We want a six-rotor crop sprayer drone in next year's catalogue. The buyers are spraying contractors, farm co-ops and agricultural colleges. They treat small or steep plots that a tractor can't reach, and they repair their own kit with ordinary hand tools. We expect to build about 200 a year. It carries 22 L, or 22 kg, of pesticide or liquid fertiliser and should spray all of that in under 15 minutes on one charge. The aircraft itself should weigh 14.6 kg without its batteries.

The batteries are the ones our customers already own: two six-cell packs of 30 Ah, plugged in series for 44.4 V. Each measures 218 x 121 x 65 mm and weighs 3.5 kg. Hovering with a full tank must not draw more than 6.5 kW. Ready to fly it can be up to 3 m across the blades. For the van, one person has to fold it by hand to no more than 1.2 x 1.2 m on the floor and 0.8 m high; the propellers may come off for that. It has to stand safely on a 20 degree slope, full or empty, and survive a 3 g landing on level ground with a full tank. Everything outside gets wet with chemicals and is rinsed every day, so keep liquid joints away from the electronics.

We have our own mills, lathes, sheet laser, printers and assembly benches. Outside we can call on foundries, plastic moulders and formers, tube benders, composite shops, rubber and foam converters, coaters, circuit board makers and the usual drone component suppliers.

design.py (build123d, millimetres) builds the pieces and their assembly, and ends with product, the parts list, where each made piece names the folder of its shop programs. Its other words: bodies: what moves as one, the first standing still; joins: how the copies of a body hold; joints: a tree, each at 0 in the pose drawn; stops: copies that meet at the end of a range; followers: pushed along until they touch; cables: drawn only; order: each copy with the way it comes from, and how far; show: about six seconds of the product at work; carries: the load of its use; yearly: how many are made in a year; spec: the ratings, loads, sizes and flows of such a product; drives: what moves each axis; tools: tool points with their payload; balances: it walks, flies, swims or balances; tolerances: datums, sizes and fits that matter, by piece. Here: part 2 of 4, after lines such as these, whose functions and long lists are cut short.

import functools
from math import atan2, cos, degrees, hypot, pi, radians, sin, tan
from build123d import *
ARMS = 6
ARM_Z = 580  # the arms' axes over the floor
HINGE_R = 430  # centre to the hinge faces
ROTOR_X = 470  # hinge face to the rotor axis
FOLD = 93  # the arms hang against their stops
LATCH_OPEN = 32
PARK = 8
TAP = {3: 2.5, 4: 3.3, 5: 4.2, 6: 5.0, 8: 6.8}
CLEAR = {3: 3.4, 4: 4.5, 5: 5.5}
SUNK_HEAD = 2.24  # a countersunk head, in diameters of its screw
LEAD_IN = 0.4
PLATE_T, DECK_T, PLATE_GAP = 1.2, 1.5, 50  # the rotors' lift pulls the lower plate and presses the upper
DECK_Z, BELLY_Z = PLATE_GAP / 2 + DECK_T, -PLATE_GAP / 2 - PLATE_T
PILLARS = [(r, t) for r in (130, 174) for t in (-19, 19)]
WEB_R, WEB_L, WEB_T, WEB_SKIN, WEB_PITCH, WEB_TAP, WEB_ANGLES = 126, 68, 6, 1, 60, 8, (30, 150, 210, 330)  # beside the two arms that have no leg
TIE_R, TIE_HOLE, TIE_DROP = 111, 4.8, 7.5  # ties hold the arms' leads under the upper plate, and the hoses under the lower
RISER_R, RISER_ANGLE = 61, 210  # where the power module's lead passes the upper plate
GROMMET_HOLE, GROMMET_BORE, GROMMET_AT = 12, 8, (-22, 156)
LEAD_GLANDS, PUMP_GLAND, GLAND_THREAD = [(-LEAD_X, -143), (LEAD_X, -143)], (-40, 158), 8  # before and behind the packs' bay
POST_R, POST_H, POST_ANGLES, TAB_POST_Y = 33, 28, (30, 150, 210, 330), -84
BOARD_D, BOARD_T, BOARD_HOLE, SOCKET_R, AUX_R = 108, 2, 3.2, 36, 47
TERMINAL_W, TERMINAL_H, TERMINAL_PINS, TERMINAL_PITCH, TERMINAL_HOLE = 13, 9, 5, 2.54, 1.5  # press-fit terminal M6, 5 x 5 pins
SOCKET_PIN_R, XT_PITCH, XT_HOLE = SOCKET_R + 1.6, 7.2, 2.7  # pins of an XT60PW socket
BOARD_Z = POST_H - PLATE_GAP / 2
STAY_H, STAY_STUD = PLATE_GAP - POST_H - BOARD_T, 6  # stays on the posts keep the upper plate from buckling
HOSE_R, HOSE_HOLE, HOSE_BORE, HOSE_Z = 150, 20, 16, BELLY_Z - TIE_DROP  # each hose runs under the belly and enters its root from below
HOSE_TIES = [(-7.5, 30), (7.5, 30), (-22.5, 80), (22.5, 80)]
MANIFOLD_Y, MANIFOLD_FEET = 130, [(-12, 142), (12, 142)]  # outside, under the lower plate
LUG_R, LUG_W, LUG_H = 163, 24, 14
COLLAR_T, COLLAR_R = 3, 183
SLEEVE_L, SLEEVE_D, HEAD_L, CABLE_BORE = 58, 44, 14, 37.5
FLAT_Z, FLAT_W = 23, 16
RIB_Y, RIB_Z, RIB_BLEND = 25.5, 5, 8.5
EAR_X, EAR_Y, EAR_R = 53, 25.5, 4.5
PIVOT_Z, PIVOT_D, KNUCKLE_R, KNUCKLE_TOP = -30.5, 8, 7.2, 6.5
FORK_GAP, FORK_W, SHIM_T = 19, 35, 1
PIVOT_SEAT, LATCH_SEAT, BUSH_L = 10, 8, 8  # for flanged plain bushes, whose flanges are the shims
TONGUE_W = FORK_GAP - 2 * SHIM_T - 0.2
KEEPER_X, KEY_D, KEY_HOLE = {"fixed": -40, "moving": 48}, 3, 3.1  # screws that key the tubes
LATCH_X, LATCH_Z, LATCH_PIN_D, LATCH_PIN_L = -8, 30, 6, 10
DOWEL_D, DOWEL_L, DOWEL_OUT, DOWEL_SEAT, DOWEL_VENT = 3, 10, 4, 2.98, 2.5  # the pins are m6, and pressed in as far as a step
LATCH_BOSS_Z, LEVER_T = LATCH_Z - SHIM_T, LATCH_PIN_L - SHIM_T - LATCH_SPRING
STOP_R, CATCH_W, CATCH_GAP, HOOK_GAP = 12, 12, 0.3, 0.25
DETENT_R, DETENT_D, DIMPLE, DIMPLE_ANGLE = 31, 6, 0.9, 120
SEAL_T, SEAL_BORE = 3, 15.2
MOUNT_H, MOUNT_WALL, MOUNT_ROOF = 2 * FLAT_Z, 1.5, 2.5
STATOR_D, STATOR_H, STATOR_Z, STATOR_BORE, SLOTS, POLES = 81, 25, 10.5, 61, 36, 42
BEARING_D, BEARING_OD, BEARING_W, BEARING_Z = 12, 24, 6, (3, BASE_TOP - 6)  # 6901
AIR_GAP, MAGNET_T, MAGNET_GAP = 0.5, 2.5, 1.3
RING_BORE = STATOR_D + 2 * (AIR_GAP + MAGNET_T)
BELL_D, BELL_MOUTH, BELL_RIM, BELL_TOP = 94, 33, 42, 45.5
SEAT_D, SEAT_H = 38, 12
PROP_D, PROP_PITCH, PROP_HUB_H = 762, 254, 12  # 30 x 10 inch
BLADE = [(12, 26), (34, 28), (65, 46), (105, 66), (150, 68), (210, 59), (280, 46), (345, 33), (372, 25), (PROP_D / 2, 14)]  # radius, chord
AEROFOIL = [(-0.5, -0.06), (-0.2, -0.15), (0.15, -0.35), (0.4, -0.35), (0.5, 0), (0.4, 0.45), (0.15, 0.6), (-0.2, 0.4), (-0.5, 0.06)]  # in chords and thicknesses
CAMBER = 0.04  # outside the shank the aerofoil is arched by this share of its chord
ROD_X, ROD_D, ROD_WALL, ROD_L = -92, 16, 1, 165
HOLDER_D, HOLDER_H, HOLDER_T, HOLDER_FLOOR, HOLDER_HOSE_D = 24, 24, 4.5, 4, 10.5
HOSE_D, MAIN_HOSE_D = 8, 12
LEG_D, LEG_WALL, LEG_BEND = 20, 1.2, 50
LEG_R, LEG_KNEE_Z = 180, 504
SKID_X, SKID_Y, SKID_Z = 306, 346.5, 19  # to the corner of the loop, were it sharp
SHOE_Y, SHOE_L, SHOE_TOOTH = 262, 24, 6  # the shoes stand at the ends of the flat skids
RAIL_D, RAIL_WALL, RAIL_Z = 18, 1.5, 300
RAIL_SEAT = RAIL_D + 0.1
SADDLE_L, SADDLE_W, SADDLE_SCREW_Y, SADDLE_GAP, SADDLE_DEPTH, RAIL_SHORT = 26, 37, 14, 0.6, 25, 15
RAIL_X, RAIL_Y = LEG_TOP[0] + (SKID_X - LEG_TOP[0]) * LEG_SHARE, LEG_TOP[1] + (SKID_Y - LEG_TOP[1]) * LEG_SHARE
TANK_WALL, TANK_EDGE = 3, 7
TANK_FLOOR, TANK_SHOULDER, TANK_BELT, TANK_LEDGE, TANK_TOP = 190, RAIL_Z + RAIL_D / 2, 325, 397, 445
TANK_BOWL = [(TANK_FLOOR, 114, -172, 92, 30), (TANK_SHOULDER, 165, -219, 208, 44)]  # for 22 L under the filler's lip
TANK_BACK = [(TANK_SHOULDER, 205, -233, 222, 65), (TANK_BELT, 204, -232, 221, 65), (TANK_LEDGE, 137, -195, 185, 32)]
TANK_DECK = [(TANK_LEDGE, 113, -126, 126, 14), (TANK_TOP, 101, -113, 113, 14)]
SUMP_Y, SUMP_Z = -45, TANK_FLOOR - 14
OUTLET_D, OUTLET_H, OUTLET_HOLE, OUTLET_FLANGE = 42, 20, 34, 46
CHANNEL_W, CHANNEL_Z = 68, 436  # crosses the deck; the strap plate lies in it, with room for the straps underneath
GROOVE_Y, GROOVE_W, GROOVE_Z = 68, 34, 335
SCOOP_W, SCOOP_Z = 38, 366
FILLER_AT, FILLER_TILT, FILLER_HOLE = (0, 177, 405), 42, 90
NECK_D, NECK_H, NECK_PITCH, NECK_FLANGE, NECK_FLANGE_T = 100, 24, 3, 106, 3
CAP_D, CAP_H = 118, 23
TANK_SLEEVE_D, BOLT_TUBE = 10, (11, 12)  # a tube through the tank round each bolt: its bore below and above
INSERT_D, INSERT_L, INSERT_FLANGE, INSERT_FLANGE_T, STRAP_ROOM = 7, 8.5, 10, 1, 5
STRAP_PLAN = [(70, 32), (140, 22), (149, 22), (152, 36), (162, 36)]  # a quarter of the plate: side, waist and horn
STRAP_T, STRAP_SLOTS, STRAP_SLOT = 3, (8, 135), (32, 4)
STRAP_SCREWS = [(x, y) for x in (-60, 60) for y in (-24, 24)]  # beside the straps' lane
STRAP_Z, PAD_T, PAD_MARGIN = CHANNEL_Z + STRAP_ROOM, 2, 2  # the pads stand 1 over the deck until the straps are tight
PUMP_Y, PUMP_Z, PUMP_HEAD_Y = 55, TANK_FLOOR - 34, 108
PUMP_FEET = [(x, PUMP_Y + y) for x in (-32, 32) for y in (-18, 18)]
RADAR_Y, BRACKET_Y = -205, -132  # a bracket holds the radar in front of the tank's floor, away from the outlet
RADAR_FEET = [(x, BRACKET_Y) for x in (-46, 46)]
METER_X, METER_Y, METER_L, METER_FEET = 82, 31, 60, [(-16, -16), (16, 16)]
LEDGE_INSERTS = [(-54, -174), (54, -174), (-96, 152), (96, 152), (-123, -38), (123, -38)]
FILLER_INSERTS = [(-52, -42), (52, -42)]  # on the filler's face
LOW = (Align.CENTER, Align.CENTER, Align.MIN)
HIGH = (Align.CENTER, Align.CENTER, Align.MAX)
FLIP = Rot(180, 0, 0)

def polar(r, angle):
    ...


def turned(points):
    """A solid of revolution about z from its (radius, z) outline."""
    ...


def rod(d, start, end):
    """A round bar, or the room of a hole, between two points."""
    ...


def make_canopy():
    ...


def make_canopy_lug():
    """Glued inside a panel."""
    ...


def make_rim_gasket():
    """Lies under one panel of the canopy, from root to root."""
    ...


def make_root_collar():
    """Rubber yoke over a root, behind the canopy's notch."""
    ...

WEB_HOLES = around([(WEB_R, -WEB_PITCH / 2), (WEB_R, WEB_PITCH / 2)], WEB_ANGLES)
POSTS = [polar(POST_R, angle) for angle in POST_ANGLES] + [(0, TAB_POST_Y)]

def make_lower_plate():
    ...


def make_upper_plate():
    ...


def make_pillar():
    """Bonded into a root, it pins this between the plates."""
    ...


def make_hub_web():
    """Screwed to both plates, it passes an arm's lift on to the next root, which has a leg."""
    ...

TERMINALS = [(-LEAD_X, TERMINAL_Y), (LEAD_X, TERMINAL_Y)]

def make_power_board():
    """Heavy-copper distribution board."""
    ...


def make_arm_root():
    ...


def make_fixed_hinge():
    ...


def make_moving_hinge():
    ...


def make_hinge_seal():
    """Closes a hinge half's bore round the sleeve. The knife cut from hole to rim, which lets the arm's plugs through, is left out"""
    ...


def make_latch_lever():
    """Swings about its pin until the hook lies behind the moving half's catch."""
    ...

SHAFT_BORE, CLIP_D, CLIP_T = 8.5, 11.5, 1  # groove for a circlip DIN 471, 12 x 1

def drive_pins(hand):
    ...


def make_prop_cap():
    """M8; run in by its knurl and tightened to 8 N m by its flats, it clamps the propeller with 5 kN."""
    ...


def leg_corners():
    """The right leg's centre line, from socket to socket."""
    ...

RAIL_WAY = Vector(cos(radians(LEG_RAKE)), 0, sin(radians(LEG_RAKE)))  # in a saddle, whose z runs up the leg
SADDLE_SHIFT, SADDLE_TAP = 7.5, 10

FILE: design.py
def make_rail_saddle():
    """Takes a rail's end and clamps it to the leg."""
    with BuildPart() as saddle:
        with BuildSketch(Plane.XY.offset(SADDLE_SHIFT)) as outline:
            side = [(SADDLE_GAP, SADDLE_W / 2), (12, SADDLE_W / 2), (SADDLE_DEPTH, 11)]
            Polygon(*[(x, -y) for x, y in side], *reversed(side), align=None)
            fillet([v for v in outline.vertices() if 1 < v.X < SADDLE_DEPTH - 1], 6)
            Circle(LEG_D / 2, mode=Mode.SUBTRACT)
        extrude(amount=SADDLE_L / 2, both=True)
        add(rod(RAIL_SEAT, RAIL_WAY * RAIL_SHORT, RAIL_WAY * 50), mode=Mode.SUBTRACT)
        for y in (-SADDLE_SCREW_Y, SADDLE_SCREW_Y):
            add(rod(4, (0, y, SADDLE_SHIFT), (SADDLE_TAP, y, SADDLE_SHIFT)), mode=Mode.SUBTRACT)
            add(rod(TAP[4], (0, y, SADDLE_SHIFT), (SADDLE_TAP + 1.5, y, SADDLE_SHIFT)), mode=Mode.SUBTRACT)
    return saddle.part


SADDLE_CAP_EAR, SADDLE_CAP_H, SADDLE_CAP_L = 7, 13.5, 16


def make_saddle_cap():
    with BuildPart() as cap:
        with BuildSketch() as outline:
            side = [(SADDLE_GAP, SADDLE_W / 2), (SADDLE_CAP_EAR, SADDLE_W / 2), (SADDLE_CAP_H, 5)]
            Polygon(*[(x, -y) for x, y in side], *reversed(side), align=None)
            fillet([v for v in outline.vertices() if v.X > 1], 3)
            Circle(LEG_D / 2, mode=Mode.SUBTRACT)
        extrude(amount=SADDLE_CAP_L / 2, both=True)
        for y in (-SADDLE_SCREW_Y, SADDLE_SCREW_Y):
            add(rod(CLEAR[4], (0, y, 0), (20, y, 0)), mode=Mode.SUBTRACT)
            add(rod(8, (SADDLE_CAP_EAR - 1, y, 0), (20, y, 0)), mode=Mode.SUBTRACT)
    return cap.part


def make_skid_shoe():
    """Clamped under a skid by a saddle cap. Its teeth stand in two rows, with gaps both along and across the skid."""
    root = SKID_Z - SHOE_TOOTH
    with BuildPart() as shoe:
        with BuildSketch():
            side = [(SADDLE_GAP, SADDLE_W / 2), (9, SADDLE_W / 2), (SKID_Z, 10), (SKID_Z, 8), (root, 1)]
            Polygon(*[(x, -y) for x, y in side], *reversed(side), align=None)
            Circle(LEG_D / 2, mode=Mode.SUBTRACT)
        extrude(amount=SHOE_L / 2, both=True)
        with BuildSketch(Plane.XZ):
            for z in (-SHOE_L / 4, SHOE_L / 4):
                Polygon((root + 1, z), (SKID_Z + 0.6, z - 5.6), (SKID_Z + 0.6, z + 5.6), align=None)
        extrude(amount=SADDLE_W, both=True, mode=Mode.SUBTRACT)
        for y in (-SADDLE_SCREW_Y, SADDLE_SCREW_Y):
            add(rod(4, (0, y, 0), (SKID_Z, y, 0)), mode=Mode.SUBTRACT)
    return shoe.part


RAIL_L = 2 * (RAIL_Y - RAIL_SHORT)


def make_rail():
    with BuildPart() as rail:
        with BuildSketch(Plane.XZ):
            Circle(RAIL_D / 2)
            Circle(RAIL_D / 2 - RAIL_WALL, mode=Mode.SUBTRACT)
        extrude(amount=RAIL_L / 2, both=True)
        with Locations((0, -GROOVE_Y), (0, GROOVE_Y)):
            Hole(CLEAR[5] / 2)
    return rail.part


# ======================================================================== Tank
FILLER = Pos(FILLER_AT) * Rot(-FILLER_TILT, 0, 0)
TANK_BOLTS = [(x, y) for x in (-RAIL_X, RAIL_X) for y in (-GROOVE_Y, GROOVE_Y)]
METER_SCREWS = [(METER_X + x, METER_Y + y) for x, y in METER_FEET]
FLOOR_INSERTS = [Pos(x, y, TANK_FLOOR) * FLIP for x, y in PUMP_FEET + RADAR_FEET + METER_SCREWS]
TANK_INSERTS = FLOOR_INSERTS + [Pos(x, y, TANK_LEDGE) for x, y in LEDGE_INSERTS] + [FILLER * Pos(x, y) for x, y in FILLER_INSERTS]
STRAP_INSERTS = [Pos(x, y, CHANNEL_Z) for x, y in STRAP_SCREWS]


def tank_outline(row, lift=0, inset=0):
    z, x, front, rear, corner = row
    x, front, rear, corner = x - inset, front + inset, rear - inset, corner - 0.6 * inset
    with BuildSketch(Plane.XY.offset(z + lift), mode=Mode.PRIVATE) as outline:
        side = [(x - corner, front), (x, front + corner), (x, rear - corner), (x - corner, rear)]
        Polygon(*side, *[(-a, b) for a, b in reversed(side)], align=None)
        fillet(outline.vertices(), 18 - inset)
    return outline.sketch


def pad(x0, x1, y0, y1, z, r):
    with BuildSketch(Plane.XY.offset(z), mode=Mode.PRIVATE) as outline:
        with Locations(((x0 + x1) / 2, (y0 + y1) / 2)):
            RectangleRounded(x1 - x0, y1 - y0, r)
    return outline.sketch


def tank_dent(low, high, r):
    with BuildPart(mode=Mode.PRIVATE) as dent:
        loft([low, high], ruled=True)
        fillet(dent.faces().sort_by(Axis.Z)[0].edges(), r)
    return dent.part


@functools.cache
def tank_body(w=0):
    """The tank as a solid; with its wall w, the room inside."""
    with BuildPart(mode=Mode.PRIVATE) as pedestal:
        loft([pad(w - 74, 74 - w, 92 + w, 220 - w, 318, 44 - w), pad(w - 69, 69 - w, 97 + w, 218 - w, TANK_TOP - w, 44 - w)], ruled=True)
        split(bisect_by=Plane(FILLER).offset(-w), keep=Keep.BOTTOM)
        fillet(pedestal.edges().filter_by(lambda edge: edge.bounding_box().min.Z > TANK_BELT), TANK_EDGE - w)
    with BuildPart(mode=Mode.PRIVATE) as tank:
        loft([tank_outline(row, w, 0.6 * w) for row in TANK_BOWL], ruled=True)
        loft([tank_outline(row, lift * w, inset * w) for row, lift, inset in zip(TANK_BACK, (1, -0.3, -1), (1, 1, 0.5))], ruled=True)
        loft([tank_outline(row, -w, 0.8 * w) for row in TANK_DECK], ruled=True)
        with Locations((0, SUMP_Y, SUMP_Z + w)):
            Cone(28 - 0.4 * w, 42 - 0.4 * w, TANK_FLOOR - SUMP_Z, align=LOW)
        hollows = [e for f in tank.faces().filter_by(Plane.XY) for wire in f.inner_wires() for e in wire.edges()]
        fillet(hollows, TANK_EDGE - 2 + w)
        levels = (SUMP_Z + w, TANK_FLOOR + w, TANK_SHOULDER + w, TANK_LEDGE - w, TANK_TOP - w)
        fillet([e for f in tank.faces().filter_by(Plane.XY) if min(abs(f.center().Z - z) for z in levels) < 0.01 for e in f.outer_wire().edges()], TANK_EDGE - w)
        add(pedestal.part)
        fillet(tank.edges(Select.NEW), 3 + w)
        half, dents = SCOOP_W / 2 + w, []
        dents.append(tank_dent(pad(-half, half, -260, -202 + 0.6 * w, SCOOP_Z - w, 8 + w), pad(-half - 3, half + 3, -260, -184 + 0.6 * w, TANK_LEDGE + 8 - w, 8 + w), 4 + w))
        for y in (-GROOVE_Y, GROOVE_Y):
            half = GROOVE_W / 2 + w
            groove = tank_dent(pad(RAIL_X - 13 - 0.6 * w, 240, y - half, y + half, GROOVE_Z - w, 8 + w),
                               pad(RAIL_X - 53 - 0.6 * w, 240, y - half - 4, y + half + 4, TANK_LEDGE + 10 - w, 8 + w), 4 + w)
            dents += [groove, mirror(groove, Plane.YZ, mode=Mode.PRIVATE)]
        add(dents, mode=Mode.SUBTRACT)
        fillet(tank.edges(Select.NEW), TANK_EDGE - 1 - w)
        with BuildSketch(Plane.YZ) as channel:
            half, floor, flare = CHANNEL_W / 2 + 0.4 * w, CHANNEL_Z - w, 2 * (TANK_TOP - CHANNEL_Z)
            Polygon((-half, floor), (half, floor), (half + flare, floor + flare), (-half - flare, floor + flare), align=None)
            fillet(channel.vertices().group_by(Axis.Y)[0], 4 + w)
        extrude(amount=RAIL_X, both=True, mode=Mode.SUBTRACT)
        fillet(tank.edges(Select.NEW), TANK_EDGE - 1 - w)
    return tank.part


def insert_pin(wall=0):
    """The pin of the mould that makes an insert's socket, under the tank's face z = 0; with a wall, the boss that closes over it."""
    r = INSERT_D / 2 + wall
    with BuildPart(mode=Mode.PRIVATE) as body:
        with BuildSketch(Plane.XZ):
            with BuildLine():
                Polyline((0, -INSERT_L - r), (0, 0), (r, 0), (r, -INSERT_L))
                RadiusArc((r, -INSERT_L), (0, -INSERT_L - r), r)
            make_face()
        revolve(axis=Axis.Z)
    return body.part


def bolt_pin(x, y, wall=0):
    """The pin of the mould that makes a bolt's tube; with a wall, the tube."""
    low, high = BOLT_TUBE
    return Solid.make_cone(low / 2 + wall, high / 2 + wall, GROOVE_Z - TANK_SHOULDER, Plane.XY.offset(TANK_SHOULDER).shift_origin((x, y, TANK_SHOULDER)))


def make_tank():
    """The wall closes over each insert and round each bolt: only filler and outlet are cut through it."""
    boss = insert_pin(TANK_WALL + 0.3)
    with BuildPart(mode=Mode.PRIVATE) as room:
        add(tank_body(TANK_WALL))
        with Locations(*TANK_INSERTS, *STRAP_INSERTS):
            add(boss, mode=Mode.SUBTRACT)
        add([bolt_pin(x, y, TANK_WALL) for x, y in TANK_BOLTS], mode=Mode.SUBTRACT)
    with BuildPart() as tank:
        add(tank_body())
        add(room.part, mode=Mode.SUBTRACT)
        with Locations(*TANK_INSERTS, *STRAP_INSERTS):
            add(insert_pin(), mode=Mode.SUBTRACT)
        add([bolt_pin(x, y) for x, y in TANK_BOLTS], mode=Mode.SUBTRACT)
        with Locations(FILLER):
            Cylinder(FILLER_HOLE / 2, 4 * TANK_WALL, mode=Mode.SUBTRACT)
        with Locations((0, SUMP_Y, SUMP_Z)):
            Cylinder(OUTLET_HOLE / 2, 4 * TANK_WALL, mode=Mode.SUBTRACT)
    return tank.part


NECK_WALL, NECK_RELIEF = 3, 2 * NECK_PITCH
NECK_BORE, OUTLET_BORE = FILLER_HOLE - 2 * NECK_WALL, OUTLET_HOLE - 2 * NECK_WALL


def neck_outside(d, height, hole, flange, spigot):
    """Spigot, welding flange, relief and thread."""
    relief = NECK_FLANGE_T + NECK_RELIEF
    return [(hole / 2 - 0.5, -spigot), (hole / 2, 0.5 - spigot), (hole / 2, 0), (flange / 2, 0), (flange / 2, NECK_FLANGE_T),
            (d / 2 - 2, NECK_FLANGE_T), (d / 2 - 2, relief), (d / 2, relief), (d / 2, height - 2), (d / 2 - 2, height)]


NECK_OUTSIDE = neck_outside(NECK_D, NECK_H, FILLER_HOLE, NECK_FLANGE, TANK_WALL + 1)
OUTLET_OUTSIDE = neck_outside(OUTLET_D, OUTLET_H, OUTLET_HOLE, OUTLET_FLANGE, TANK_WALL)


def make_filler_neck():
    """Spin-welded into the tank; thread M100 x 3 for the cap."""
    with BuildPart() as neck:
        add(turned(NECK_OUTSIDE + [(NECK_BORE / 2, NECK_H), (NECK_BORE / 2, NECK_OUTSIDE[0][1])]))
    return neck.part


def make_outlet_neck():
    """Spin-welded into the sump, flush with its floor."""
    with BuildPart() as neck:
        add(turned(OUTLET_OUTSIDE + [(OUTLET_BORE / 2, OUTLET_H), (OUTLET_BORE / 2, OUTLET_OUTSIDE[0][1])]))
    return neck.part


SLEEVE_FLANGE, SLEEVE_FLANGE_T, TANK_SLEEVE_L = 17, 2, GROOVE_Z - TANK_SHOULDER
SLEEVE_OUTSIDE = [(TANK_SLEEVE_D / 2 - LEAD_IN, -TANK_SLEEVE_L), (TANK_SLEEVE_D / 2, LEAD_IN - TANK_SLEEVE_L), (TANK_SLEEVE_D / 2, 0), (SLEEVE_FLANGE / 2, 0), (SLEEVE_FLANGE / 2, SLEEVE_FLANGE_T)]


def make_tank_sleeve():
    """Stands on the rail, dry in a tube of the tank, and takes the bolt's clamping force."""
    with BuildPart() as sleeve:
        add(turned([(0, -TANK_SLEEVE_L), *SLEEVE_OUTSIDE, (0, SLEEVE_FLANGE_T)]))
        Hole(CLEAR[5] / 2)
    return sleeve.part


def strap_outline():
    with BuildSketch(mode=Mode.PRIVATE) as outline:
        end = [(x, -y) for x, y in STRAP_PLAN] + STRAP_PLAN[::-1]
        Polygon(*end, *[(-x, -y) for x, y in end], align=None)
        fillet(outline.vertices(), 4)
    return outline.sketch


def make_strap_plate():
    """Lies across the tank's deck. Each pack's strap goes down one slot, along under the plate and up the next."""
    with BuildPart() as plate:
        with BuildSketch():
            add(strap_outline())
            with Locations(*[(side * x, 0) for x in STRAP_SLOTS for side in (-1, 1)]):
                SlotOverall(*STRAP_SLOT, rotation=90, mode=Mode.SUBTRACT)
        extrude(amount=STRAP_T)
        with Locations(*[(x, y, STRAP_T) for x, y in STRAP_SCREWS]):
            CounterSinkHole(CLEAR[4] / 2, 4 * SUNK_HEAD / 2, counter_sink_angle=90)
    return plate.part


def make_battery_pad():
    """The bed of one pack, between its strap's slots."""
    inner, outer = STRAP_SLOTS
    with BuildPart() as bed:
        with BuildSketch():
            with Locations(((inner + outer) / 2, 0)):
                Rectangle(outer - inner - STRAP_SLOT[1] - 2 * PAD_MARGIN, CHANNEL_W)
            add(strap_outline(), mode=Mode.INTERSECT)
        extrude(amount=PAD_T)
    return bed.part


def make_radar_bracket():
    """Screwed under the tank's floor, it carries the radar in front of it."""
    with BuildPart() as bracket:
        with BuildSketch():
            with Locations((0, (RADAR_Y + BRACKET_Y) / 2)):
                RectangleRounded(2 * RADAR_FEET[1][0] + 14, BRACKET_Y - RADAR_Y + 14, 6)
        extrude(amount=FOOT_T)
        with Locations(*[(x, y) for x, _ in RADAR_FEET for y in (RADAR_Y, BRACKET_Y)]):
            Hole(CLEAR[4] / 2)
    return bracket.part


# ======================================================================== Bought pieces
def cap_screw(d, length):
    """ISO 4762"""
    head, key = {3: (5.5, 2.5), 4: (7, 3), 5: (8.5, 4)}[d]
    with BuildPart() as screw:
        add(turned([(0, -length), (0.4 * d, -length), (d / 2, 0.1 * d - length), (d / 2, 0), (head / 2, 0), (head / 2, 0.9 * d), (head / 2 - 0.1 * d, d), (0, d)]))
        with BuildSketch(Plane.XY.offset(d)):
            RegularPolygon(key / 2, 6, major_radius=False)
        extrude(amount=-0.55 * d, mode=Mode.SUBTRACT)
    return screw.part


def button_screw(d, length):
    """ISO 7380"""
    head, high, key = {3: (5.7, 1.65, 2), 4: (7.6, 2.2, 2.5), 6: (10.5, 3.3, 4)}[d]
    with BuildPart() as screw:
        add(turned([(0, -length), (0.4 * d, -length), (d / 2, 0.1 * d - length), (d / 2, 0), (head / 2, 0), (head / 2, 0.15 * high), (0.42 * head, 0.55 * high), (0.24 * head, high), (0, high)]))
        with BuildSketch(Plane.XY.offset(high)):
            RegularPolygon(key / 2, 6, major_radius=False)
        extrude(amount=-0.65 * high, mode=Mode.SUBTRACT)
    return screw.part


def make_flange_screw():
    """ISO 7380-2, M4 x 10"""
    with BuildPart() as screw:
        add(button_screw(4, 10))
        Cylinder(4.7, 0.8, align=LOW)
    return screw.part


def make_knurled_screw():
    """M3 x 8, for the fingers or a key."""
    with BuildPart() as screw:
        add(cap_screw(3, 8))
        add(bush(5, 10, 3))
    return screw.part


def sunk_screw(d, length):
    """ISO 10642"""
    head = SUNK_HEAD * d
    with BuildPart() as screw:
        add(turned([(0, -length), (0.4 * d, -length), (d / 2, 0.1 * d - length), (d / 2, (d - head) / 2), (head / 2, 0), (0, 0)]))
        with BuildSketch():
            RegularPolygon(0.31 * d, 6, major_radius=False)
        extrude(amount=-0.44 * d, mode=Mode.SUBTRACT)
    return screw.part


SHOULDER_THREAD = {6: 9.5, 8: 11}


def shoulder_screw(d, length):
    """ISO 7379"""
    m, head, high, key = {6: (5, 10, 4.5, 3), 8: (6, 13, 5.5, 4)}[d]
    r, tip = d / 2 - 0.02, -length - SHOULDER_THREAD[d]
    with BuildPart() as screw:
        add(turned([(0, tip), (m / 2 - 0.5, tip), (m / 2, tip + 0.5), (m / 2, -length), (r, -length), (r, 0), (head / 2, 0), (head / 2, high - 0.5), (head / 2 - 0.5, high), (0, high)]))
        with BuildSketch(Plane.XY.offset(high)):
            RegularPolygon(key / 2, 6, major_radius=False)
        extrude(amount=-0.55 * high, mode=Mode.SUBTRACT)
    return screw.part


def lock_nut(d):
    """ISO 10511"""
    flats, hexagon, high = {4: (7, 3.2, 5), 5: (8, 4.7, 6.2), 6: (10, 5.2, 7)}[d]
    with BuildPart() as nut:
        with BuildSketch():
            RegularPolygon(flats / 2, 6, major_radius=False)
        extrude(amount=hexagon)
        Cylinder(0.46 * flats, high, align=LOW)
        Hole(d / 2)
    return nut.part


def bush(bore, outside, length, align=LOW):
    """Washers, inserts and plain rings."""
    with BuildPart() as ring:
        Cylinder(outside / 2, length, align=align)
        Hole(bore / 2)
    return ring.part


def flanged_bush(bore, seat, flange):
    """ISO 3547 sizes; the flange lies under z = 0."""
    inside, outside, end = bore / 2 + 0.02, seat / 2 + 0.02, BUSH_L - SHIM_T
    with BuildPart() as ring:
        add(turned([(inside + 0.3, -SHIM_T), (flange / 2 - 0.5, -SHIM_T), (flange / 2, 0.5 - SHIM_T), (flange / 2, 0), (outside, 0),
                    (outside, end - 0.5), (outside - 0.3, end), (inside + 0.2, end), (inside, end - 0.2), (inside, 0.3 - SHIM_T)]))
    return ring.part


def make_dowel():
    with BuildPart() as dowel:
        Cylinder(DOWEL_D / 2, DOWEL_L, align=LOW)
        chamfer(dowel.edges().filter_by(GeomType.CIRCLE), 0.15)
    return dowel.part


def make_bearing_outer():
    with BuildPart() as ring:
        add(turned([(8, 0.4), (10.2, 0.4), (10.2, 0), (BEARING_OD / 2 - 0.3, 0), (BEARING_OD / 2, 0.3), (BEARING_OD / 2, BEARING_W - 0.3),
                    (BEARING_OD / 2 - 0.3, BEARING_W), (10.2, BEARING_W), (10.2, BEARING_W - 0.4), (8, BEARING_W - 0.4)]))
    return ring.part


def make_bearing_inner():
    with BuildPart() as ring:
        add(bush(BEARING_D, 15.8, BEARING_W))
        chamfer([e for e in ring.edges().filter_by(GeomType.CIRCLE) if e.radius < 7], 0.3)
    return ring.part


def make_circlip():
    with BuildPart() as clip:
        with BuildSketch():
            with Locations((-0.3, 0)):
                Circle(7.4)
            with Locations((7.3, 2.4), (7.3, -2.4)):
                Circle(1.7)
                Circle(0.85, mode=Mode.SUBTRACT)
            Circle(CLIP_D / 2, mode=Mode.SUBTRACT)
            Rectangle(10, 1.2, align=(Align.MIN, Align.CENTER), mode=Mode.SUBTRACT)
        extrude(amount=CLIP_T)
    return clip.part


COIL_R, COIL_DEPTH, COIL_END = 35.9, 7.8, 2.5
TOOTH_W, SLOT_MOUTH, SLOT_LINER = 2.8, 1.8, 0.2


def slot_outline(inset=0):
    """A slot of the stator, on +x, between two teeth with parallel sides."""
    half_pitch, reach = radians(180 / SLOTS), COIL_DEPTH / 2 - inset
    side = [(r, r * tan(half_pitch) - (TOOTH_W / 2 + inset) / cos(half_pitch)) for r in (COIL_R - reach, COIL_R + reach)]
    return [*[(x, -y) for x, y in side], *reversed(side)]


def make_stator_core():
    """A ring of insulated laminations: 30 cm3. The slots open to the air gap between the teeth's tips, where the wire goes in."""
    with BuildPart() as core:
        with BuildSketch():
            Circle(STATOR_D / 2)
            Circle(STATOR_BORE / 2, mode=Mode.SUBTRACT)
            with PolarLocations(0, SLOTS):
                Polygon(*slot_outline(), align=None, mode=Mode.SUBTRACT)
            with PolarLocations(STATOR_D / 2, SLOTS):
                Rectangle(COIL_DEPTH, SLOT_MOUTH, mode=Mode.SUBTRACT)
        extrude(amount=STATOR_H)
        chamfer([e for e in core.edges().filter_by(GeomType.CIRCLE) if abs(e.radius - STATOR_BORE / 2) < 0.01], LEAD_IN)
    return core.part


def make_stator_winding():
    """The room of the coils: 29 cm3, of which the wire fills 46 %. Each tooth has four turns; the phases are joined in delta."""
    with BuildPart() as winding:
        with BuildSketch():
            with PolarLocations(0, SLOTS):
                Polygon(*slot_outline(SLOT_LINER), align=None)
        extrude(amount=STATOR_H)
        with BuildSketch(Plane.XY.offset(-COIL_END), Plane.XY.offset(STATOR_H)):
            Circle(COIL_R + COIL_DEPTH / 2)
            Circle(COIL_R - COIL_DEPTH / 2, mode=Mode.SUBTRACT)
        extrude(amount=COIL_END)
    return winding.part


def make_magnet_ring():
    inside = STATOR_D / 2 + AIR_GAP
    with BuildPart() as magnets:
        with BuildSketch():
            Circle(RING_BORE / 2 - 0.03)
            Circle(inside, mode=Mode.SUBTRACT)
            with PolarLocations(inside, POLES):
                Rectangle(2 * MAGNET_T - 1.2, MAGNET_GAP, mode=Mode.SUBTRACT)
        extrude(amount=STATOR_H)
    return magnets.part


@functools.cache
def propeller_body():
    with BuildPart(mode=Mode.PRIVATE) as blade:
        for r, chord in BLADE:
            shank = max(0, 1 - (r - BLADE[0][0]) / 70)
            twist = min(21, degrees(atan2(PROP_PITCH, 6.283 * r))) * (1 - shank)
            thick = max(1.4, 0.09 * chord * (1 - r / 1000)) * (1 - shank) + 9 * shank
            place = Pos(-0.2 * max(chord - 30, 0), PROP_HUB_H / 2 + r / 100) * Rot(0, 0, twist)
            arch = CAMBER * chord * (1 - shank)
            points = [(place * Pos(x * chord, y * thick + arch * (1 - 4 * x * x))).position for x, y in AEROFOIL]
            with BuildSketch(Plane.YZ.offset(r)):
                with BuildLine():
                    Spline(*points)
                    Line(points[-1], points[0])
                make_face()
        loft()
    with BuildPart(mode=Mode.PRIVATE) as body:
        Cylinder(20, PROP_HUB_H, align=LOW)
        with PolarLocations(0, 2):
            add(blade.part)
        Hole(4.05)
    return body.part


def propeller(hand):
    with BuildPart() as whole:
        add(mirror(propeller_body(), Plane.XZ, mode=Mode.PRIVATE) if hand == "cw" else propeller_body())
        with Locations(*drive_pins(hand)):
            Cylinder(DOWEL_D / 2 + 0.05, DOWEL_OUT + 1, align=LOW, mode=Mode.SUBTRACT)
    return whole.part


def make_propeller_ccw():
    return propeller("ccw")


def make_propeller_cw():
    return propeller("cw")


BALL_D, BALL_STROKE, PLUNGER_L = 3.5, 1, 14  # GN 615, M6


def make_plunger_body():
    r, room = DETENT_D / 2, BALL_D / 2 + 0.05
    with BuildPart() as plunger:
        add(turned([(0, 4), (room, 4), (room, 0), (r - 0.5, 0), (r, 0.5), (r, PLUNGER_L - 0.5), (r - 0.5, PLUNGER_L), (0, PLUNGER_L)]))
        with Locations((0, 0, PLUNGER_L)):
            Box(DETENT_D, 1, 2, align=HIGH, mode=Mode.SUBTRACT)
    return plunger.part


def make_plunger_ball():
    with BuildPart() as ball:
        Sphere(BALL_D / 2)
    return ball.part


def module(size, corner=3):
    """The case of an electronic unit."""
    with BuildPart() as case:
        with BuildSketch():
            RectangleRounded(size[0], size[1], corner)
        extrude(amount=size[2])
        chamfer(case.faces().sort_by(Axis.Z)[-1].edges(), 1)
    return case.part


MODULE_R = 80  # inner faces of the units round the flight controller
CONTROLLER, CONTROLLER_PAD = (46, 72, 16), (40, 64, 3)
RADIO, HUB, POWER_MODULE, RECEIVER, ANTENNA_D = (42, 50, 22), (42, 52, 18), (36, 52, 15), (28, 40, 12), 48
RADAR = (76, 56, 16)
ANTENNA_Y, STAND_H = 95, 34  # the compass stands right under the canopy's crown, away from the motors' leads


def make_radio_unit():
    with BuildPart() as radio:
        add(module(RADIO))
        with Locations((0, 0, RADIO[2])):
            Cylinder(15, 6, align=HIGH, mode=Mode.SUBTRACT)
            Cylinder(6, 6, align=HIGH)
            with PolarLocations(9.5, 7):
                Box(9, 1, 6, align=HIGH)
    return radio.part


def make_satellite_antenna():
    with BuildPart() as antenna:
        Cylinder(ANTENNA_D / 2, 16, align=LOW)
        fillet(antenna.faces().sort_by(Axis.Z)[-1].edges(), 5)
    return antenna.part


def make_antenna_stand():
    with BuildPart() as stand:
        add(turned([(0, 0), (18, 0), (18, 2), (5, 4), (5, STAND_H - 4), (18, STAND_H - 2), (18, STAND_H), (0, STAND_H)]))
    return stand.part


def make_radar():
    with BuildPart() as radar:
        add(module(RADAR, 8))
        with BuildSketch():
            SlotCenterToCenter(2 * RADAR_FEET[1][0], 14)
        extrude(amount=FOOT_T)
        with Locations(*[(x, 0) for x, _ in RADAR_FEET]):
            Hole(CLEAR[4] / 2)
    return radar.part


XT_L, XT_W, XT_H, PLUG_L = 17, 15.5, 8, 9


def make_arm_socket():
    """AMASS XT60PW; its mouth looks along +x."""
    with BuildPart() as socket:
        with BuildSketch(Plane.YZ):
            Polygon((-XT_W / 2, 0), (XT_W / 2, 0), (XT_W / 2, XT_H - 2), (XT_W / 2 - 2, XT_H), (-XT_W / 2, XT_H), align=None)
        extrude(amount=XT_L)
        for y in (-XT_PITCH / 2, XT_PITCH / 2):
            add(rod(3.5, (XT_L - 7, y, XT_H / 2), (XT_L, y, XT_H / 2)), mode=Mode.SUBTRACT)
    return socket.part


def make_arm_plug():
    with BuildPart() as plug:
        with BuildSketch(Plane.YZ):
            Polygon((-XT_W / 2, 0.2), (XT_W / 2, 0.2), (XT_W / 2, XT_H - 2), (XT_W / 2 - 2, XT_H), (-XT_W / 2, XT_H), align=None)
        extrude(amount=PLUG_L)
        for y in (-XT_PITCH / 2, XT_PITCH / 2):
            add(rod(3.52, (-6.5, y, XT_H / 2), (0, y, XT_H / 2)))
    return plug.part


# Plus is a pin and minus a socket, so that the packs, which have one of each, go on only one way round
BATTERY_PLUG_L, BOOT_L, SHROUD_D = 46, 32, 15
BULLET_D, BULLET_L, SHROUD_BORE, SHROUD_PLAY = 8, 12, 12.5, 0.2
BOOT = [(0, 0), (5, 0), (5.4, 14), (7, 18), (7, BOOT_L)]

def make_red_battery_plug():
    """An 8 mm bullet pin, sunk in the shroud of its boot; the lead enters at z = 0."""
    r, floor = BULLET_D / 2, BOOT_L + 1
    with BuildPart() as plug:
        add(turned([*BOOT, (SHROUD_D / 2, BOOT_L), (SHROUD_D / 2, BATTERY_PLUG_L), (SHROUD_BORE / 2, BATTERY_PLUG_L), (SHROUD_BORE / 2, floor),
                    (r, floor), (r, floor + BULLET_L - 1), (r - 1, floor + BULLET_L), (0, floor + BULLET_L)]))
    return plug.part


def make_black_battery_plug():
    """An 8 mm bullet socket, whose nose enters the shroud of a pack's pin; the lead enters at z = 0."""
    r, nose = BULLET_D / 2, (SHROUD_BORE - SHROUD_PLAY) / 2
    with BuildPart() as plug:
        add(turned([*BOOT, (nose, BOOT_L), (nose, BATTERY_PLUG_L), (r, BATTERY_PLUG_L), (r, BOOT_L - 2), (0, BOOT_L - 2)]))
    return plug.part


def make_battery_terminal():
    """Its pins are square, 1.6 over the corners, which cut into the plated holes; they are drawn round"""
    with BuildPart() as terminal:
        Box(TERMINAL_W, TERMINAL_W, TERMINAL_H, align=LOW)
        with GridLocations(TERMINAL_PITCH, TERMINAL_PITCH, TERMINAL_PINS, TERMINAL_PINS):
            Cylinder(TERMINAL_HOLE / 2 + 0.02, BOARD_T + 1, align=HIGH)
        with Locations((0, 0, TERMINAL_H)):
            Hole(3, TERMINAL_H - 1)
    return terminal.part


CABLE_LUG_T, CABLE_LUG_L, CABLE_LUG_D = 2, 30, 10
CABLE_LUG_Z = CABLE_LUG_T - CABLE_LUG_D / 2


def make_cable_lug():
    """Its eye lies on z = 0; the barrel, in shrink sleeve, hangs below it and looks along -y."""
    with BuildPart() as lug:
        with BuildSketch():
            Circle(6)
            Rectangle(CABLE_LUG_D - 1, 14, align=(Align.CENTER, Align.MAX))
        extrude(amount=CABLE_LUG_T)
        add(rod(CABLE_LUG_D, (0, -10, CABLE_LUG_Z), (0, -CABLE_LUG_L, CABLE_LUG_Z)))
        Hole(3.2)
    return lug.part


def make_board_post():
    with BuildPart() as post:
        with BuildSketch():
            RegularPolygon(2.75, 6, major_radius=False)
        extrude(amount=POST_H)
        Hole(1.5)
    return post.part


def make_deck_stay():
    """Male and female spacer; its stud screws the board to a post."""
    with BuildPart() as stay:
        with BuildSketch():
            RegularPolygon(2.75, 6, major_radius=False)
        extrude(amount=STAY_H)
        Cylinder(1.5, STAY_STUD, align=HIGH)
        with Locations((0, 0, STAY_H)):
            Hole(1.5, 8)
    return stay.part


GLAND = {12: (15, 16.7, 22, 7), 16: (19, 21.2, 25, 9)}  # across flats, cap, height, bore; M12 takes cables of 3 to 6.5, and M16 of 4.5 to 10


def gland(d):
    flats, cap, height, bore = GLAND[d]
    with BuildPart() as body:
        add(turned([(0, -GLAND_THREAD), (d / 2, -GLAND_THREAD), (d / 2, 5.5), (cap / 2, 5.5), (cap / 2, height - 6), (cap / 2 - 0.5, height - 5), (0.36 * cap, height), (0, height)]))
        with BuildSketch():
            RegularPolygon(flats / 2, 6, major_radius=False)
        extrude(amount=3.5)
        Hole(bore / 2)
    return body.part


def gland_nut(d):
    with BuildPart() as nut:
        with BuildSketch():
            RegularPolygon(GLAND[d][0] / 2, 6, major_radius=False)
            Circle(d / 2, mode=Mode.SUBTRACT)
        extrude(amount=5)
    return nut.part


def make_cable_tie():
    """Its arrowhead snaps through a plate whose face is z = 0; the loop hangs below, with the cables along x."""
    r, loop = TIE_HOLE / 2 - 0.05, 4.2
    with BuildPart() as tie:
        add(turned([(0, -2), (4.5, -2), (4.5, 0), (r, 0), (r, DECK_T), (r + 0.55, DECK_T), (r - 1, DECK_T + 3.5), (0, DECK_T + 3.5)]))
        Box(TIE_HOLE + 2, r, DECK_T + 4, align=LOW, mode=Mode.SUBTRACT)
        with BuildSketch(Plane.YZ):
            with Locations((0, -2.5)):
                Rectangle(5, 2)
            with Locations((0, -TIE_DROP)):
                Circle(loop + 1)
                Circle(loop, mode=Mode.SUBTRACT)
        extrude(amount=1.8, both=True)
    return tie.part


CLAMP_BORE, CLAMP_WALL, CLAMP_W, CLAMP_REACH, CLAMP_TAB_T = 10, 1.5, 12, 11, 1.2


def make_cable_clamp():
    """DIN 3016, lined with rubber; its screw stands on the origin and the cables run along y."""
    r = CLAMP_BORE / 2 + CLAMP_WALL
    with BuildPart() as clamp:
        with BuildSketch(Plane.XZ):
            with Locations((5, 0)):
                Rectangle(CLAMP_REACH + 5, CLAMP_TAB_T, align=(Align.MAX, Align.MIN))
            with Locations((-CLAMP_REACH, r)):
                Circle(r)
                Circle(CLAMP_BORE / 2, mode=Mode.SUBTRACT)
        extrude(amount=CLAMP_W / 2, both=True)
        Hole(CLEAR[4] / 2)
    return clamp.part


def grommet(bore, hole, wall):
    r = hole / 2
    with BuildPart() as ring:
        add(turned([(bore / 2, -1.5), (r + 1, -1.5), (r + 2, 0), (r, 0), (r, wall), (r + 2, wall), (r + 1, wall + 1.5), (bore / 2, wall + 1.5)]))
    return ring.part


MANIFOLD_W, MANIFOLD_H, PORT_REACH, END_PORT_X, END_PORT_Z, ELBOW_L, ELBOW_Z = 60, 40, 15, 33, -30, 24, -14
PORT_XS = [x for x, _ in HOSE_TIES]


def make_manifold():
    """Hangs under z = 0: one inlet from below, four push-in outlets toward -y and one at each end."""
    ports = [((x, 0, -TIE_DROP), (x, -PORT_REACH, -TIE_DROP)) for x in PORT_XS] + [((-END_PORT_X, 0, END_PORT_Z), (END_PORT_X, 0, END_PORT_Z))]
    feet = [(x, y - MANIFOLD_Y) for x, y in MANIFOLD_FEET]
    with BuildPart() as manifold:
        Box(MANIFOLD_W, 16, 2 * TIE_DROP, align=HIGH)
        Cylinder(11, MANIFOLD_H, align=HIGH)
        add([rod(13.5, *ends) for ends in ports])
        with Locations(*feet):
            Cylinder(5, 12, align=HIGH)
            Hole(2, 10)
        add([rod(HOSE_D, *ends) for ends in ports], mode=Mode.SUBTRACT)
        add([rod(9, (3 - MANIFOLD_W / 2, 0, -TIE_DROP), (MANIFOLD_W / 2 - 3, 0, -TIE_DROP)), rod(16, (0, 0, -MANIFOLD_H), (0, 0, -TIE_DROP))], mode=Mode.SUBTRACT)
    return manifold.part


def make_manifold_elbow():
    """Screws into the manifold's underside, which is z = 0, and looks along -x."""
    with BuildPart() as elbow:
        add(turned([(0, 6), (8, 6), (8, 0), (11, 0), (11, -3), (10, -3), (10, ELBOW_Z - 10), (0, ELBOW_Z - 10)]))
        add(rod(18, (0, 0, ELBOW_Z), (-ELBOW_L, 0, ELBOW_Z)))
        add([rod(9, (0, 0, ELBOW_Z - 5), (0, 0, 6)), rod(8, (0, 0, ELBOW_Z), (-ELBOW_L, 0, ELBOW_Z))], mode=Mode.SUBTRACT)
    return elbow.part


FOOT_T, PUMP_FOOT_Z = 3, TANK_FLOOR - INSERT_FLANGE_T - PUMP_Z


def make_flow_meter():
    """About its passage, which runs along y."""
    with BuildPart() as meter:
        add(rod(34, (0, 0, -11), (0, 0, 14)))
        add(rod(20, (0, 0, 0), (0, 0, PUMP_FOOT_Z)))
        add(rod(18, (0, -METER_L / 2, 0), (0, METER_L / 2, 0)))
        with BuildSketch(Plane.XY.offset(PUMP_FOOT_Z)):
            SlotCenterPoint((0, 0), METER_FEET[1], 12)
            with Locations(*METER_FEET):
                Circle(CLEAR[4] / 2, mode=Mode.SUBTRACT)
        extrude(amount=-FOOT_T)
        add(rod(8, (0, -METER_L, 0), (0, METER_L, 0)), mode=Mode.SUBTRACT)
    return meter.part


VALVE_Z, NOZZLE_TIP, PUSH_IN_D, PUSH_IN_L = -16, -46, 13.2, 14


def make_nozzle_body():
    """Clamps on the rod's end, inside which a push-in collet grips the hose. The knob holds the anti-drip diaphragm; slackened, it bleeds the line."""
    with BuildPart() as body:
        add(turned([(0, -38), (7, -38), (7, -30), (9, -30), (9, -2), (10.5, 0), (10.5, 12), (ROD_D / 2, 12), (ROD_D / 2, 0), (PUSH_IN_D / 2, 0), (PUSH_IN_D / 2, PUSH_IN_L),
                    (HOSE_D / 2, PUSH_IN_L), (HOSE_D / 2, 0), (0, 0)]))
        with Locations((0, 0, -34)):
            Box(4, 19, 3)
        add(rod(15, (0, 0, VALVE_Z), (-15, 0, VALVE_Z)))
        with BuildSketch(Plane.YZ.offset(-14)):
            with Locations((0, VALVE_Z)):
                Circle(13.5)
                with PolarLocations(13, 8):
                    Circle(1.8)
        extrude(amount=-11)
        add(rod(17, (-24, 0, VALVE_Z), (-29, 0, VALVE_Z)))
        with Locations((0, 12.5, 6)):
            Box(9, 7, 9)
        add(rod(5, (-7, 13, 6), (7, 13, 6)))
        Hole(2.25)
    return body.part


def make_nozzle_cap():
    """Bayonet cap with a full-cone tip."""
    with BuildPart() as cap:
        add(turned([(0.5, NOZZLE_TIP), (4, NOZZLE_TIP), (6, -42), (11.5, -42), (11.5, -30), (7, -30), (7, -38), (2.25, -38), (0.5, -43)]))
        with Locations((0, 0, -42)), PolarLocations(11.5, 6):
            Cylinder(3.5, 11, align=LOW)
        with Locations((0, 0, -34)):
            Box(4, 19, 3, mode=Mode.SUBTRACT)
    return cap.part


PUMP_PORT_X, COLLET_L = 32, 14


def make_pump():
    """About the motor's axis, which runs along y."""
    head = PUMP_HEAD_Y - PUMP_Y
    with BuildPart() as pump:
        add(rod(46, (0, -35, 0), (0, head - 20, 0)))
        with BuildSketch(Plane.XZ.offset(-head)):
            RectangleRounded(54, 56, 14)
        extrude(amount=20, both=True)
        add(rod(34, (0, head, 0), (0, head + 28, 0)))
        with BuildSketch(Plane.XZ.offset(-head - 20)):
            with GridLocations(38, 40, 2, 2):
                Circle(3.5)  # the head's screws
        extrude(amount=-2.5)
        with BuildSketch(Plane.XZ.offset(-head)):
            with GridLocations(54, 24, 2, 2):
                Rectangle(4, 2)  # ribs beside the ports
        extrude(amount=18, both=True)
        add(rod(21, (-PUMP_PORT_X, head, 0), (PUMP_PORT_X, head, 0)))
        with Locations((0, 0, PUMP_FOOT_Z)):
            Box(78, 50, FOOT_T, align=HIGH)
            Box(26, 50, 14, align=HIGH)
        with Locations(*[(x, y - PUMP_Y, PUMP_FOOT_Z) for x, y in PUMP_FEET]):
            Cylinder(CLEAR[4] / 2, FOOT_T, align=HIGH, mode=Mode.SUBTRACT)
        add([rod(8, (-50, head, 0), (50, head, 0)), rod(25, (0, -22.1, 0), (0, 12.1, 0)), rod(6.1, (0, -40, 0), (0, 28, 0)), rod(17, (0, 20, 0), (0, 30, 0))], mode=Mode.SUBTRACT)
    return pump.part


def make_pump_rotor():
    """Magnet, shaft and the eccentric that works the diaphragm."""
    with BuildPart() as rotor:
        add([rod(24, (0, -22, 0), (0, 12, 0)), rod(6, (0, -34, 0), (0, 22, 0)), rod(12, (1.5, 21, 0), (1.5, 29, 0))])
    return rotor.part


def make_pump_collet():
    with BuildPart() as collet:
        add(turned([(4, 0), (11.5, 0), (11.5, 2), (10.5, 2), (10.5, COLLET_L - 2), (9, COLLET_L), (4, COLLET_L)]))
    return collet.part


CAP_SEAL_T, CAP_SEAL_FREE = 1.6, 2
OUTLET_L, OUTLET_ELBOW_Z, STRAINER_D, STRAINER_L = 28, 16, 22, 60


def make_tank_outlet():
    """Screws off by hand, which drains the tank and brings the strainer out; z = 0 is the lip of its neck, and z points down."""
    top, foot, r = CAP_SEAL_T + 3, NECK_FLANGE_T + NECK_RELIEF - OUTLET_H, OUTLET_D / 2
    with BuildPart() as outlet:
        add(turned([(0, OUTLET_ELBOW_Z + 11), (11, OUTLET_ELBOW_Z + 11), (11, top), (r + 3, top), (r + 3, foot), (r, foot), (r, CAP_SEAL_T), (0, CAP_SEAL_T)]))
        with Locations((0, 0, foot)), PolarLocations(r + 3, 12):
            Cylinder(2, top - foot, align=LOW)
        add(rod(20, (0, 0, OUTLET_ELBOW_Z), (OUTLET_L, 0, OUTLET_ELBOW_Z)))
        add([rod(16, (0, 0, 0), (0, 0, OUTLET_ELBOW_Z + 5)), rod(8, (0, 0, OUTLET_ELBOW_Z), (OUTLET_L, 0, OUTLET_ELBOW_Z))], mode=Mode.SUBTRACT)
    return outlet.part


def make_outlet_strainer():
    """A cage on the outlet's floor. The gauze over its four windows, 50 mesh with gaps of 0.3, is left out"""
    with BuildPart() as cage:
        Cylinder(STRAINER_D / 2, STRAINER_L, align=HIGH)
        Cylinder(STRAINER_D / 2 - 1.5, STRAINER_L - 2, align=HIGH, mode=Mode.SUBTRACT)
        with Locations((0, 0, -4)), PolarLocations(STRAINER_D / 2, 4):
            Box(10, 12, STRAINER_L - 10, align=HIGH, mode=Mode.SUBTRACT)
    return cage.part


def tank_insert(collar):
    """M4; the tank's face is z = 0. Its knurl, 0.4 over the socket, melts into the boss and is left out"""
    r = INSERT_D / 2
    with BuildPart() as insert:
        add(turned([(2, -INSERT_L), (r - 0.5, -INSERT_L), (r, 0.5 - INSERT_L), (r, 0), (INSERT_FLANGE / 2, 0), (INSERT_FLANGE / 2, collar), (2, collar)]))
    return insert.part


def make_filler_cap():
    """Vented; z = 0 is the lip of the neck."""
    top, foot = CAP_SEAL_T + 3, CAP_SEAL_T + 3 - CAP_H
    with BuildPart() as cap:
        add(turned([(1, top + 2), (7, top + 2), (9, top), (CAP_D / 2 - 6, top), (CAP_D / 2 - 2, top - 3), (CAP_D / 2 - 2, foot), (NECK_FLANGE / 2 + 1, foot), (NECK_D / 2, foot + 4),
                    (NECK_D / 2, CAP_SEAL_T), (1, CAP_SEAL_T)]))
        with Locations((0, 0, foot)), PolarLocations(CAP_D / 2 - 2.5, 24):
            Cylinder(2.5, CAP_H - 4, align=LOW)
    return cap.part


def make_cap_seal():
    with BuildPart() as seal:
        Cylinder(NECK_D / 2 + 0.15, CAP_SEAL_FREE, align=LOW)
        Hole(NECK_BORE / 2 - 2)
    return seal.part


def make_outlet_seal():
    with BuildPart() as seal:
        Cylinder(OUTLET_D / 2 + 0.15, CAP_SEAL_FREE, align=LOW)
        Hole(OUTLET_BORE / 2 - 1)
    return seal.part


# ======================================================================== Places
EACH = range(ARMS)
BODY = Pos(0, 0, ARM_Z)
ROOTS = [BODY * Rot(0, 0, 360 / ARMS * k) for k in EACH]
PANELS = [root * Rot(0, 0, 30) for root in ROOTS]
HINGES = [root * Pos(HINGE_R, 0, 0) for root in ROOTS]
LEVERS = [hinge * Pos(LATCH_X, 0, LATCH_Z) * Rot(0, 0, -LATCH_OPEN) for hinge in HINGES]
OUTERS = [hinge * Pos(0, 0, PIVOT_Z) * Rot(0, FOLD, 0) * Pos(0, 0, -PIVOT_Z) for hinge in HINGES]
MOUNTS = [outer * Pos(ROTOR_X, 0, 0) for outer in OUTERS]
HOLDERS = [mount * Pos(ROD_X, 0, -MOUNT_H / 2) for mount in MOUNTS]
NOZZLES = [holder * Pos(0, 0, -HOLDER_FLOOR - ROD_L) for holder in HOLDERS]
MOTORS = [mount * Pos(0, 0, MOUNT_H / 2) for mount in MOUNTS]
ROTORS = [motor * Rot(0, 0, 90 + PARK) for motor in MOTORS]
SEATS = [rotor * Pos(0, 0, BELL_TOP) for rotor in ROTORS]
PROPS = [rotor * Pos(0, 0, BELL_TOP + SEAT_H) for rotor in ROTORS]
LEG_ARMS = (1, 2, 4, 5)
LEG_SOCKETS = [ROOTS[k] * Pos(LEG_R, 0, BELLY_Z) for k in LEG_ARMS]
SIDES = [Rot(0, 0, 0), Rot(0, 0, 180)]
UP_THE_LEG = (leg_corners()[1] - leg_corners()[2]).normalized()
SADDLES = [side * Location(Plane((RAIL_X, -way * RAIL_Y, RAIL_Z), z_dir=(up := Vector(UP_THE_LEG.X, way * UP_THE_LEG.Y, UP_THE_LEG.Z)), x_dir=Vector(0, way, 0) - up * (way * up.Y)))
           for side in SIDES for way in (1, -1)]
SHOES = [side * Location(Plane((SKID_X, way * SHOE_Y, SKID_Z), z_dir=(0, 1, 0), x_dir=(0, 0, -1))) for side in SIDES for way in (1, -1)]
SADDLE_CAPS = [saddle * Pos(0, 0, SADDLE_SHIFT) * Rot(0, 0, 180) for saddle in SADDLES] + [shoe * Rot(0, 0, 180) for shoe in SHOES]
BOARD = BODY * Pos(0, 0, BOARD_Z)
SOCKETS = [root * Pos(SOCKET_R, 0, BOARD_Z + BOARD_T) for root in ROOTS]
PUMP = Pos(0, PUMP_Y, PUMP_Z)
CLAMP = Pos(*LEDGE_INSERTS[2], TANK_LEDGE + INSERT_FLANGE_T)
LID = FILLER * Pos(0, 0, NECK_H)
OUTLET_NECK = Pos(0, SUMP_Y, SUMP_Z) * FLIP
OUTLET = OUTLET_NECK * Pos(0, 0, OUTLET_H)
METER = Pos(METER_X, METER_Y, PUMP_Z)
RADAR_PLACE = Pos(0, RADAR_Y, TANK_FLOOR - INSERT_FLANGE_T - FOOT_T)
MANIFOLD = BODY * Pos(0, MANIFOLD_Y, BELLY_Z)
ELBOW = MANIFOLD * Pos(0, 0, -MANIFOLD_H)
CABLE_LUGS = [BOARD * Pos(x, y, BOARD_T + TERMINAL_H) for x, y in TERMINALS]
BATTERY_PLUGS = [Location(Plane((-17, -171, 465), z_dir=(-0.3, -0.5, -0.8))), Location(Plane((-1, -183, 465), z_dir=(-0.15, -0.6, -0.8)))]
TO_Y, TO_X = Rot(-90, 0, 0), Rot(0, 90, 0)  # turn z to +y, and to +x


def on_deck(angle, depth):
    return BODY * Rot(0, 0, angle) * Pos(MODULE_R + depth / 2, 0, DECK_Z)


def every(places, *spots):
    return [place * (spot if isinstance(spot, Location) else Pos(*spot)) for place in places for spot in spots]


def toward(place, x, y, z):
    """A direction of a piece, in the product's frame."""
    return [round(v, 6) for v in (place * Pos(x, y, z)).position - place.position]


def point(place, x=0, y=0, z=0):
    return [round(v, 3) for v in (place * Pos(x, y, z)).position]


if __name__ == "__main__":
    m3x5, m3x6, m3x8, m3x10, m3x20 = button_screw(3, 5), button_screw(3, 6), cap_screw(3, 8), cap_screw(3, 10), cap_screw(3, 20)
    m4x10, m4x12, m4x14 = cap_screw(4, 10), cap_screw(4, 12), cap_screw(4, 14)
    dowel, prop_cap, flange_screw = make_dowel(), make_prop_cap(), make_flange_screw()

    def copies(piece, places):
        return [piece.moved(place) for place in places]

    assembly = Compound(children=[
        BODY * make_canopy(),  # Canopy-1
        *copies(make_canopy_lug(), every(PANELS, (LUG_R, 0, -PLATE_GAP / 2))),  # Canopy lug
        *copies(bush(3, 4, 5, HIGH), every(PANELS, Pos(LUG_R, 0, -PLATE_GAP / 2) * FLIP)),  # Lug insert
        *copies(make_knurled_screw(), every(PANELS, Pos(LUG_R, 0, BELLY_Z) * FLIP)),  # Canopy screw
        *copies(make_rim_gasket(), every(ROOTS, (0, 0, -PLATE_GAP / 2))),  # Rim gasket
        *copies(make_root_collar(), every(ROOTS, Pos(COLLAR_R, 0, 0) * Location(Plane.YZ))),  # Root collar
        BODY * Pos(0, 0, BELLY_Z) * make_lower_plate(),  # Lower plate-1
        BODY * Pos(0, 0, PLATE_GAP / 2) * make_upper_plate(),  # Upper plate-1
        *copies(make_pillar(), every(ROOTS, *[(r, t, -PLATE_GAP / 2) for r, t in PILLARS])),  # Pillar
        *copies(flange_screw, every(ROOTS, *[(r, t, DECK_Z) for r, t in PILLARS])),  # Deck screw
        *copies(flange_screw, every(ROOTS[::3], *[Pos(r, t, BELLY_Z) * FLIP for r, t in PILLARS])),  # Belly screw
        *copies(make_hub_web(), [BODY * Rot(0, 0, angle) * Pos(WEB_R, 0, 0) * Location(Plane.YZ) for angle in WEB_ANGLES]),  # Hub web
        *copies(m3x8, every([BODY], *[Pos(x, y, BELLY_Z) * FLIP for x, y in WEB_HOLES], *[(x, y, DECK_Z) for x, y in WEB_HOLES])),  # Web screw
        *copies(grommet(GROMMET_BORE, GROMMET_HOLE, DECK_T), every([BODY], (*GROMMET_AT, BELLY_Z), (*polar(RISER_R, RISER_ANGLE), PLATE_GAP / 2))),  # Grommet
        *copies(grommet(HOSE_BORE, HOSE_HOLE, PLATE_T), every(ROOTS, (HOSE_R, 0, BELLY_Z))),  # Hose grommet
        *copies(make_cable_tie(), every(ROOTS, (TIE_R, 0, PLATE_GAP / 2)) + [BODY * Pos(x, y, BELLY_Z) * Rot(0, 0, 90) for x, y in HOSE_TIES]),  # Cable tie
        *copies(gland(16), every([BODY], *[Pos(x, y, BELLY_Z) * FLIP for x, y in LEAD_GLANDS])),  # Cable gland
        *copies(gland_nut(16), every([BODY], *[(x, y, -PLATE_GAP / 2) for x, y in LEAD_GLANDS])),  # Gland nut
        BODY * Pos(*PUMP_GLAND, BELLY_Z) * FLIP * gland(12),  # Pump lead gland-1
        BODY * Pos(*PUMP_GLAND, -PLATE_GAP / 2) * gland_nut(12),  # Pump lead gland nut-1
        BOARD * make_power_board(),  # Power board-1
        *copies(make_board_post(), every([BODY], *[(x, y, -PLATE_GAP / 2) for x, y in POSTS])),  # Board post
        *copies(m3x8, every([BODY], *[Pos(x, y, BELLY_Z) * FLIP for x, y in POSTS])),  # Post screw
        *copies(make_deck_stay(), every([BOARD], *[(x, y, BOARD_T) for x, y in POSTS])),  # Deck stay
        *copies(m3x8, every([BODY], *[(x, y, DECK_Z) for x, y in POSTS])),  # Stay screw
        *copies(make_battery_terminal(), every([BOARD], *[(x, y, BOARD_T) for x, y in TERMINALS])),  # Battery terminal
        *copies(make_cable_lug(), CABLE_LUGS),  # Cable lug
        *copies(button_screw(6, 8), every(CABLE_LUGS, (0, 0, CABLE_LUG_T))),  # Terminal screw
        *copies(make_arm_socket(), SOCKETS),  # Arm socket
        *copies(make_arm_plug(), every(SOCKETS, (XT_L, 0, 0))),  # Arm plug
        BATTERY_PLUGS[0] * make_red_battery_plug(),  # Red battery plug-1
        BATTERY_PLUGS[1] * make_black_battery_plug(),  # Black battery plug-1
        BODY * Pos(0, 0, DECK_Z) * module(CONTROLLER_PAD),  # Damping pad-1
        BODY * Pos(0, 0, DECK_Z + CONTROLLER_PAD[2]) * module(CONTROLLER),  # Flight controller-1
        on_deck(30, RADIO[0]) * make_radio_unit(),  # Radio unit-1
        BODY * Pos(0, ANTENNA_Y, DECK_Z) * make_antenna_stand(),  # Antenna stand-1
        BODY * Pos(0, ANTENNA_Y, DECK_Z + STAND_H) * make_satellite_antenna(),  # Satellite antenna-1
        on_deck(150, HUB[0]) * module(HUB),  # Bus hub-1
        on_deck(210, POWER_MODULE[0]) * module(POWER_MODULE),  # Power module-1
        on_deck(330, RECEIVER[0]) * module(RECEIVER),  # Receiver-1
        MANIFOLD * make_manifold(),  # Manifold-1
        *copies(flange_screw, every([BODY], *[(x, y, -PLATE_GAP / 2) for x, y in MANIFOLD_FEET])),  # Manifold screw
        ELBOW * make_manifold_elbow(),  # Manifold elbow-1
        *copies(make_arm_root(), ROOTS),  # Arm root
        *copies(make_fixed_hinge(), HINGES),  # Fixed hinge half
        *copies(make_hinge_seal(), every(HINGES, Pos(-HEAD_L, 0, 0) * Location(Plane.YZ))),  # Root seal
        *copies(m4x10, every(HINGES, (-EAR_X, -EAR_Y, RIB_Z), (-EAR_X, EAR_Y, RIB_Z))),  # Root clamp screw
        *copies(m3x5, every(HINGES, (KEEPER_X["fixed"], 0, FLAT_Z))),  # Root key screw
        *copies(shoulder_screw(PIVOT_D, FORK_W), every(HINGES, Pos(0, FORK_W / 2, PIVOT_Z) * TO_Y)),  # Pivot bolt
        *copies(flanged_bush(PIVOT_D, PIVOT_SEAT, 14), every(OUTERS, Pos(0, TONGUE_W / 2, PIVOT_Z) * TO_Y * FLIP, Pos(0, -TONGUE_W / 2, PIVOT_Z) * TO_Y)),  # Pivot shim
        *copies(bush(6.4, 12, 1.6), every(HINGES, Pos(0, -FORK_W / 2, PIVOT_Z) * TO_Y * FLIP)),  # Pivot washer
        *copies(lock_nut(6), every(HINGES, Pos(0, -FORK_W / 2 - 1.6, PIVOT_Z) * TO_Y * FLIP)),  # Pivot nut
        *copies(dowel, every(HINGES, (LATCH_X - STOP_R, 0, LATCH_Z + DOWEL_OUT - DOWEL_L))),  # Latch stop pin
        *copies(make_latch_lever(), LEVERS),  # Latch lever
        *copies(flanged_bush(LATCH_PIN_D, LATCH_SEAT, 12), LEVERS),  # Latch bush
        *copies(bush(6.4, 12, 0.5), every(LEVERS, (0, 0, LEVER_T))),  # Latch wave washer
        *copies(shoulder_screw(LATCH_PIN_D, LATCH_PIN_L), every(LEVERS, (0, 0, LATCH_PIN_L - SHIM_T))),  # Latch pin
        *copies(make_plunger_body(), every(LEVERS, (DETENT_R, 0, 0))),  # Detent plunger
        *copies(make_plunger_ball(), every(LEVERS, (DETENT_R, 0, BALL_D / 2 - BALL_STROKE))),  # Detent ball
        *copies(make_moving_hinge(), OUTERS),  # Moving hinge half
        *copies(make_hinge_seal(), every(OUTERS, Pos(HEAD_L - SEAL_T, 0, 0) * Location(Plane.YZ))),  # Tube seal
        *copies(m4x10, every(OUTERS, (EAR_X, -EAR_Y, RIB_Z), (EAR_X, EAR_Y, RIB_Z))),  # Tube clamp screw
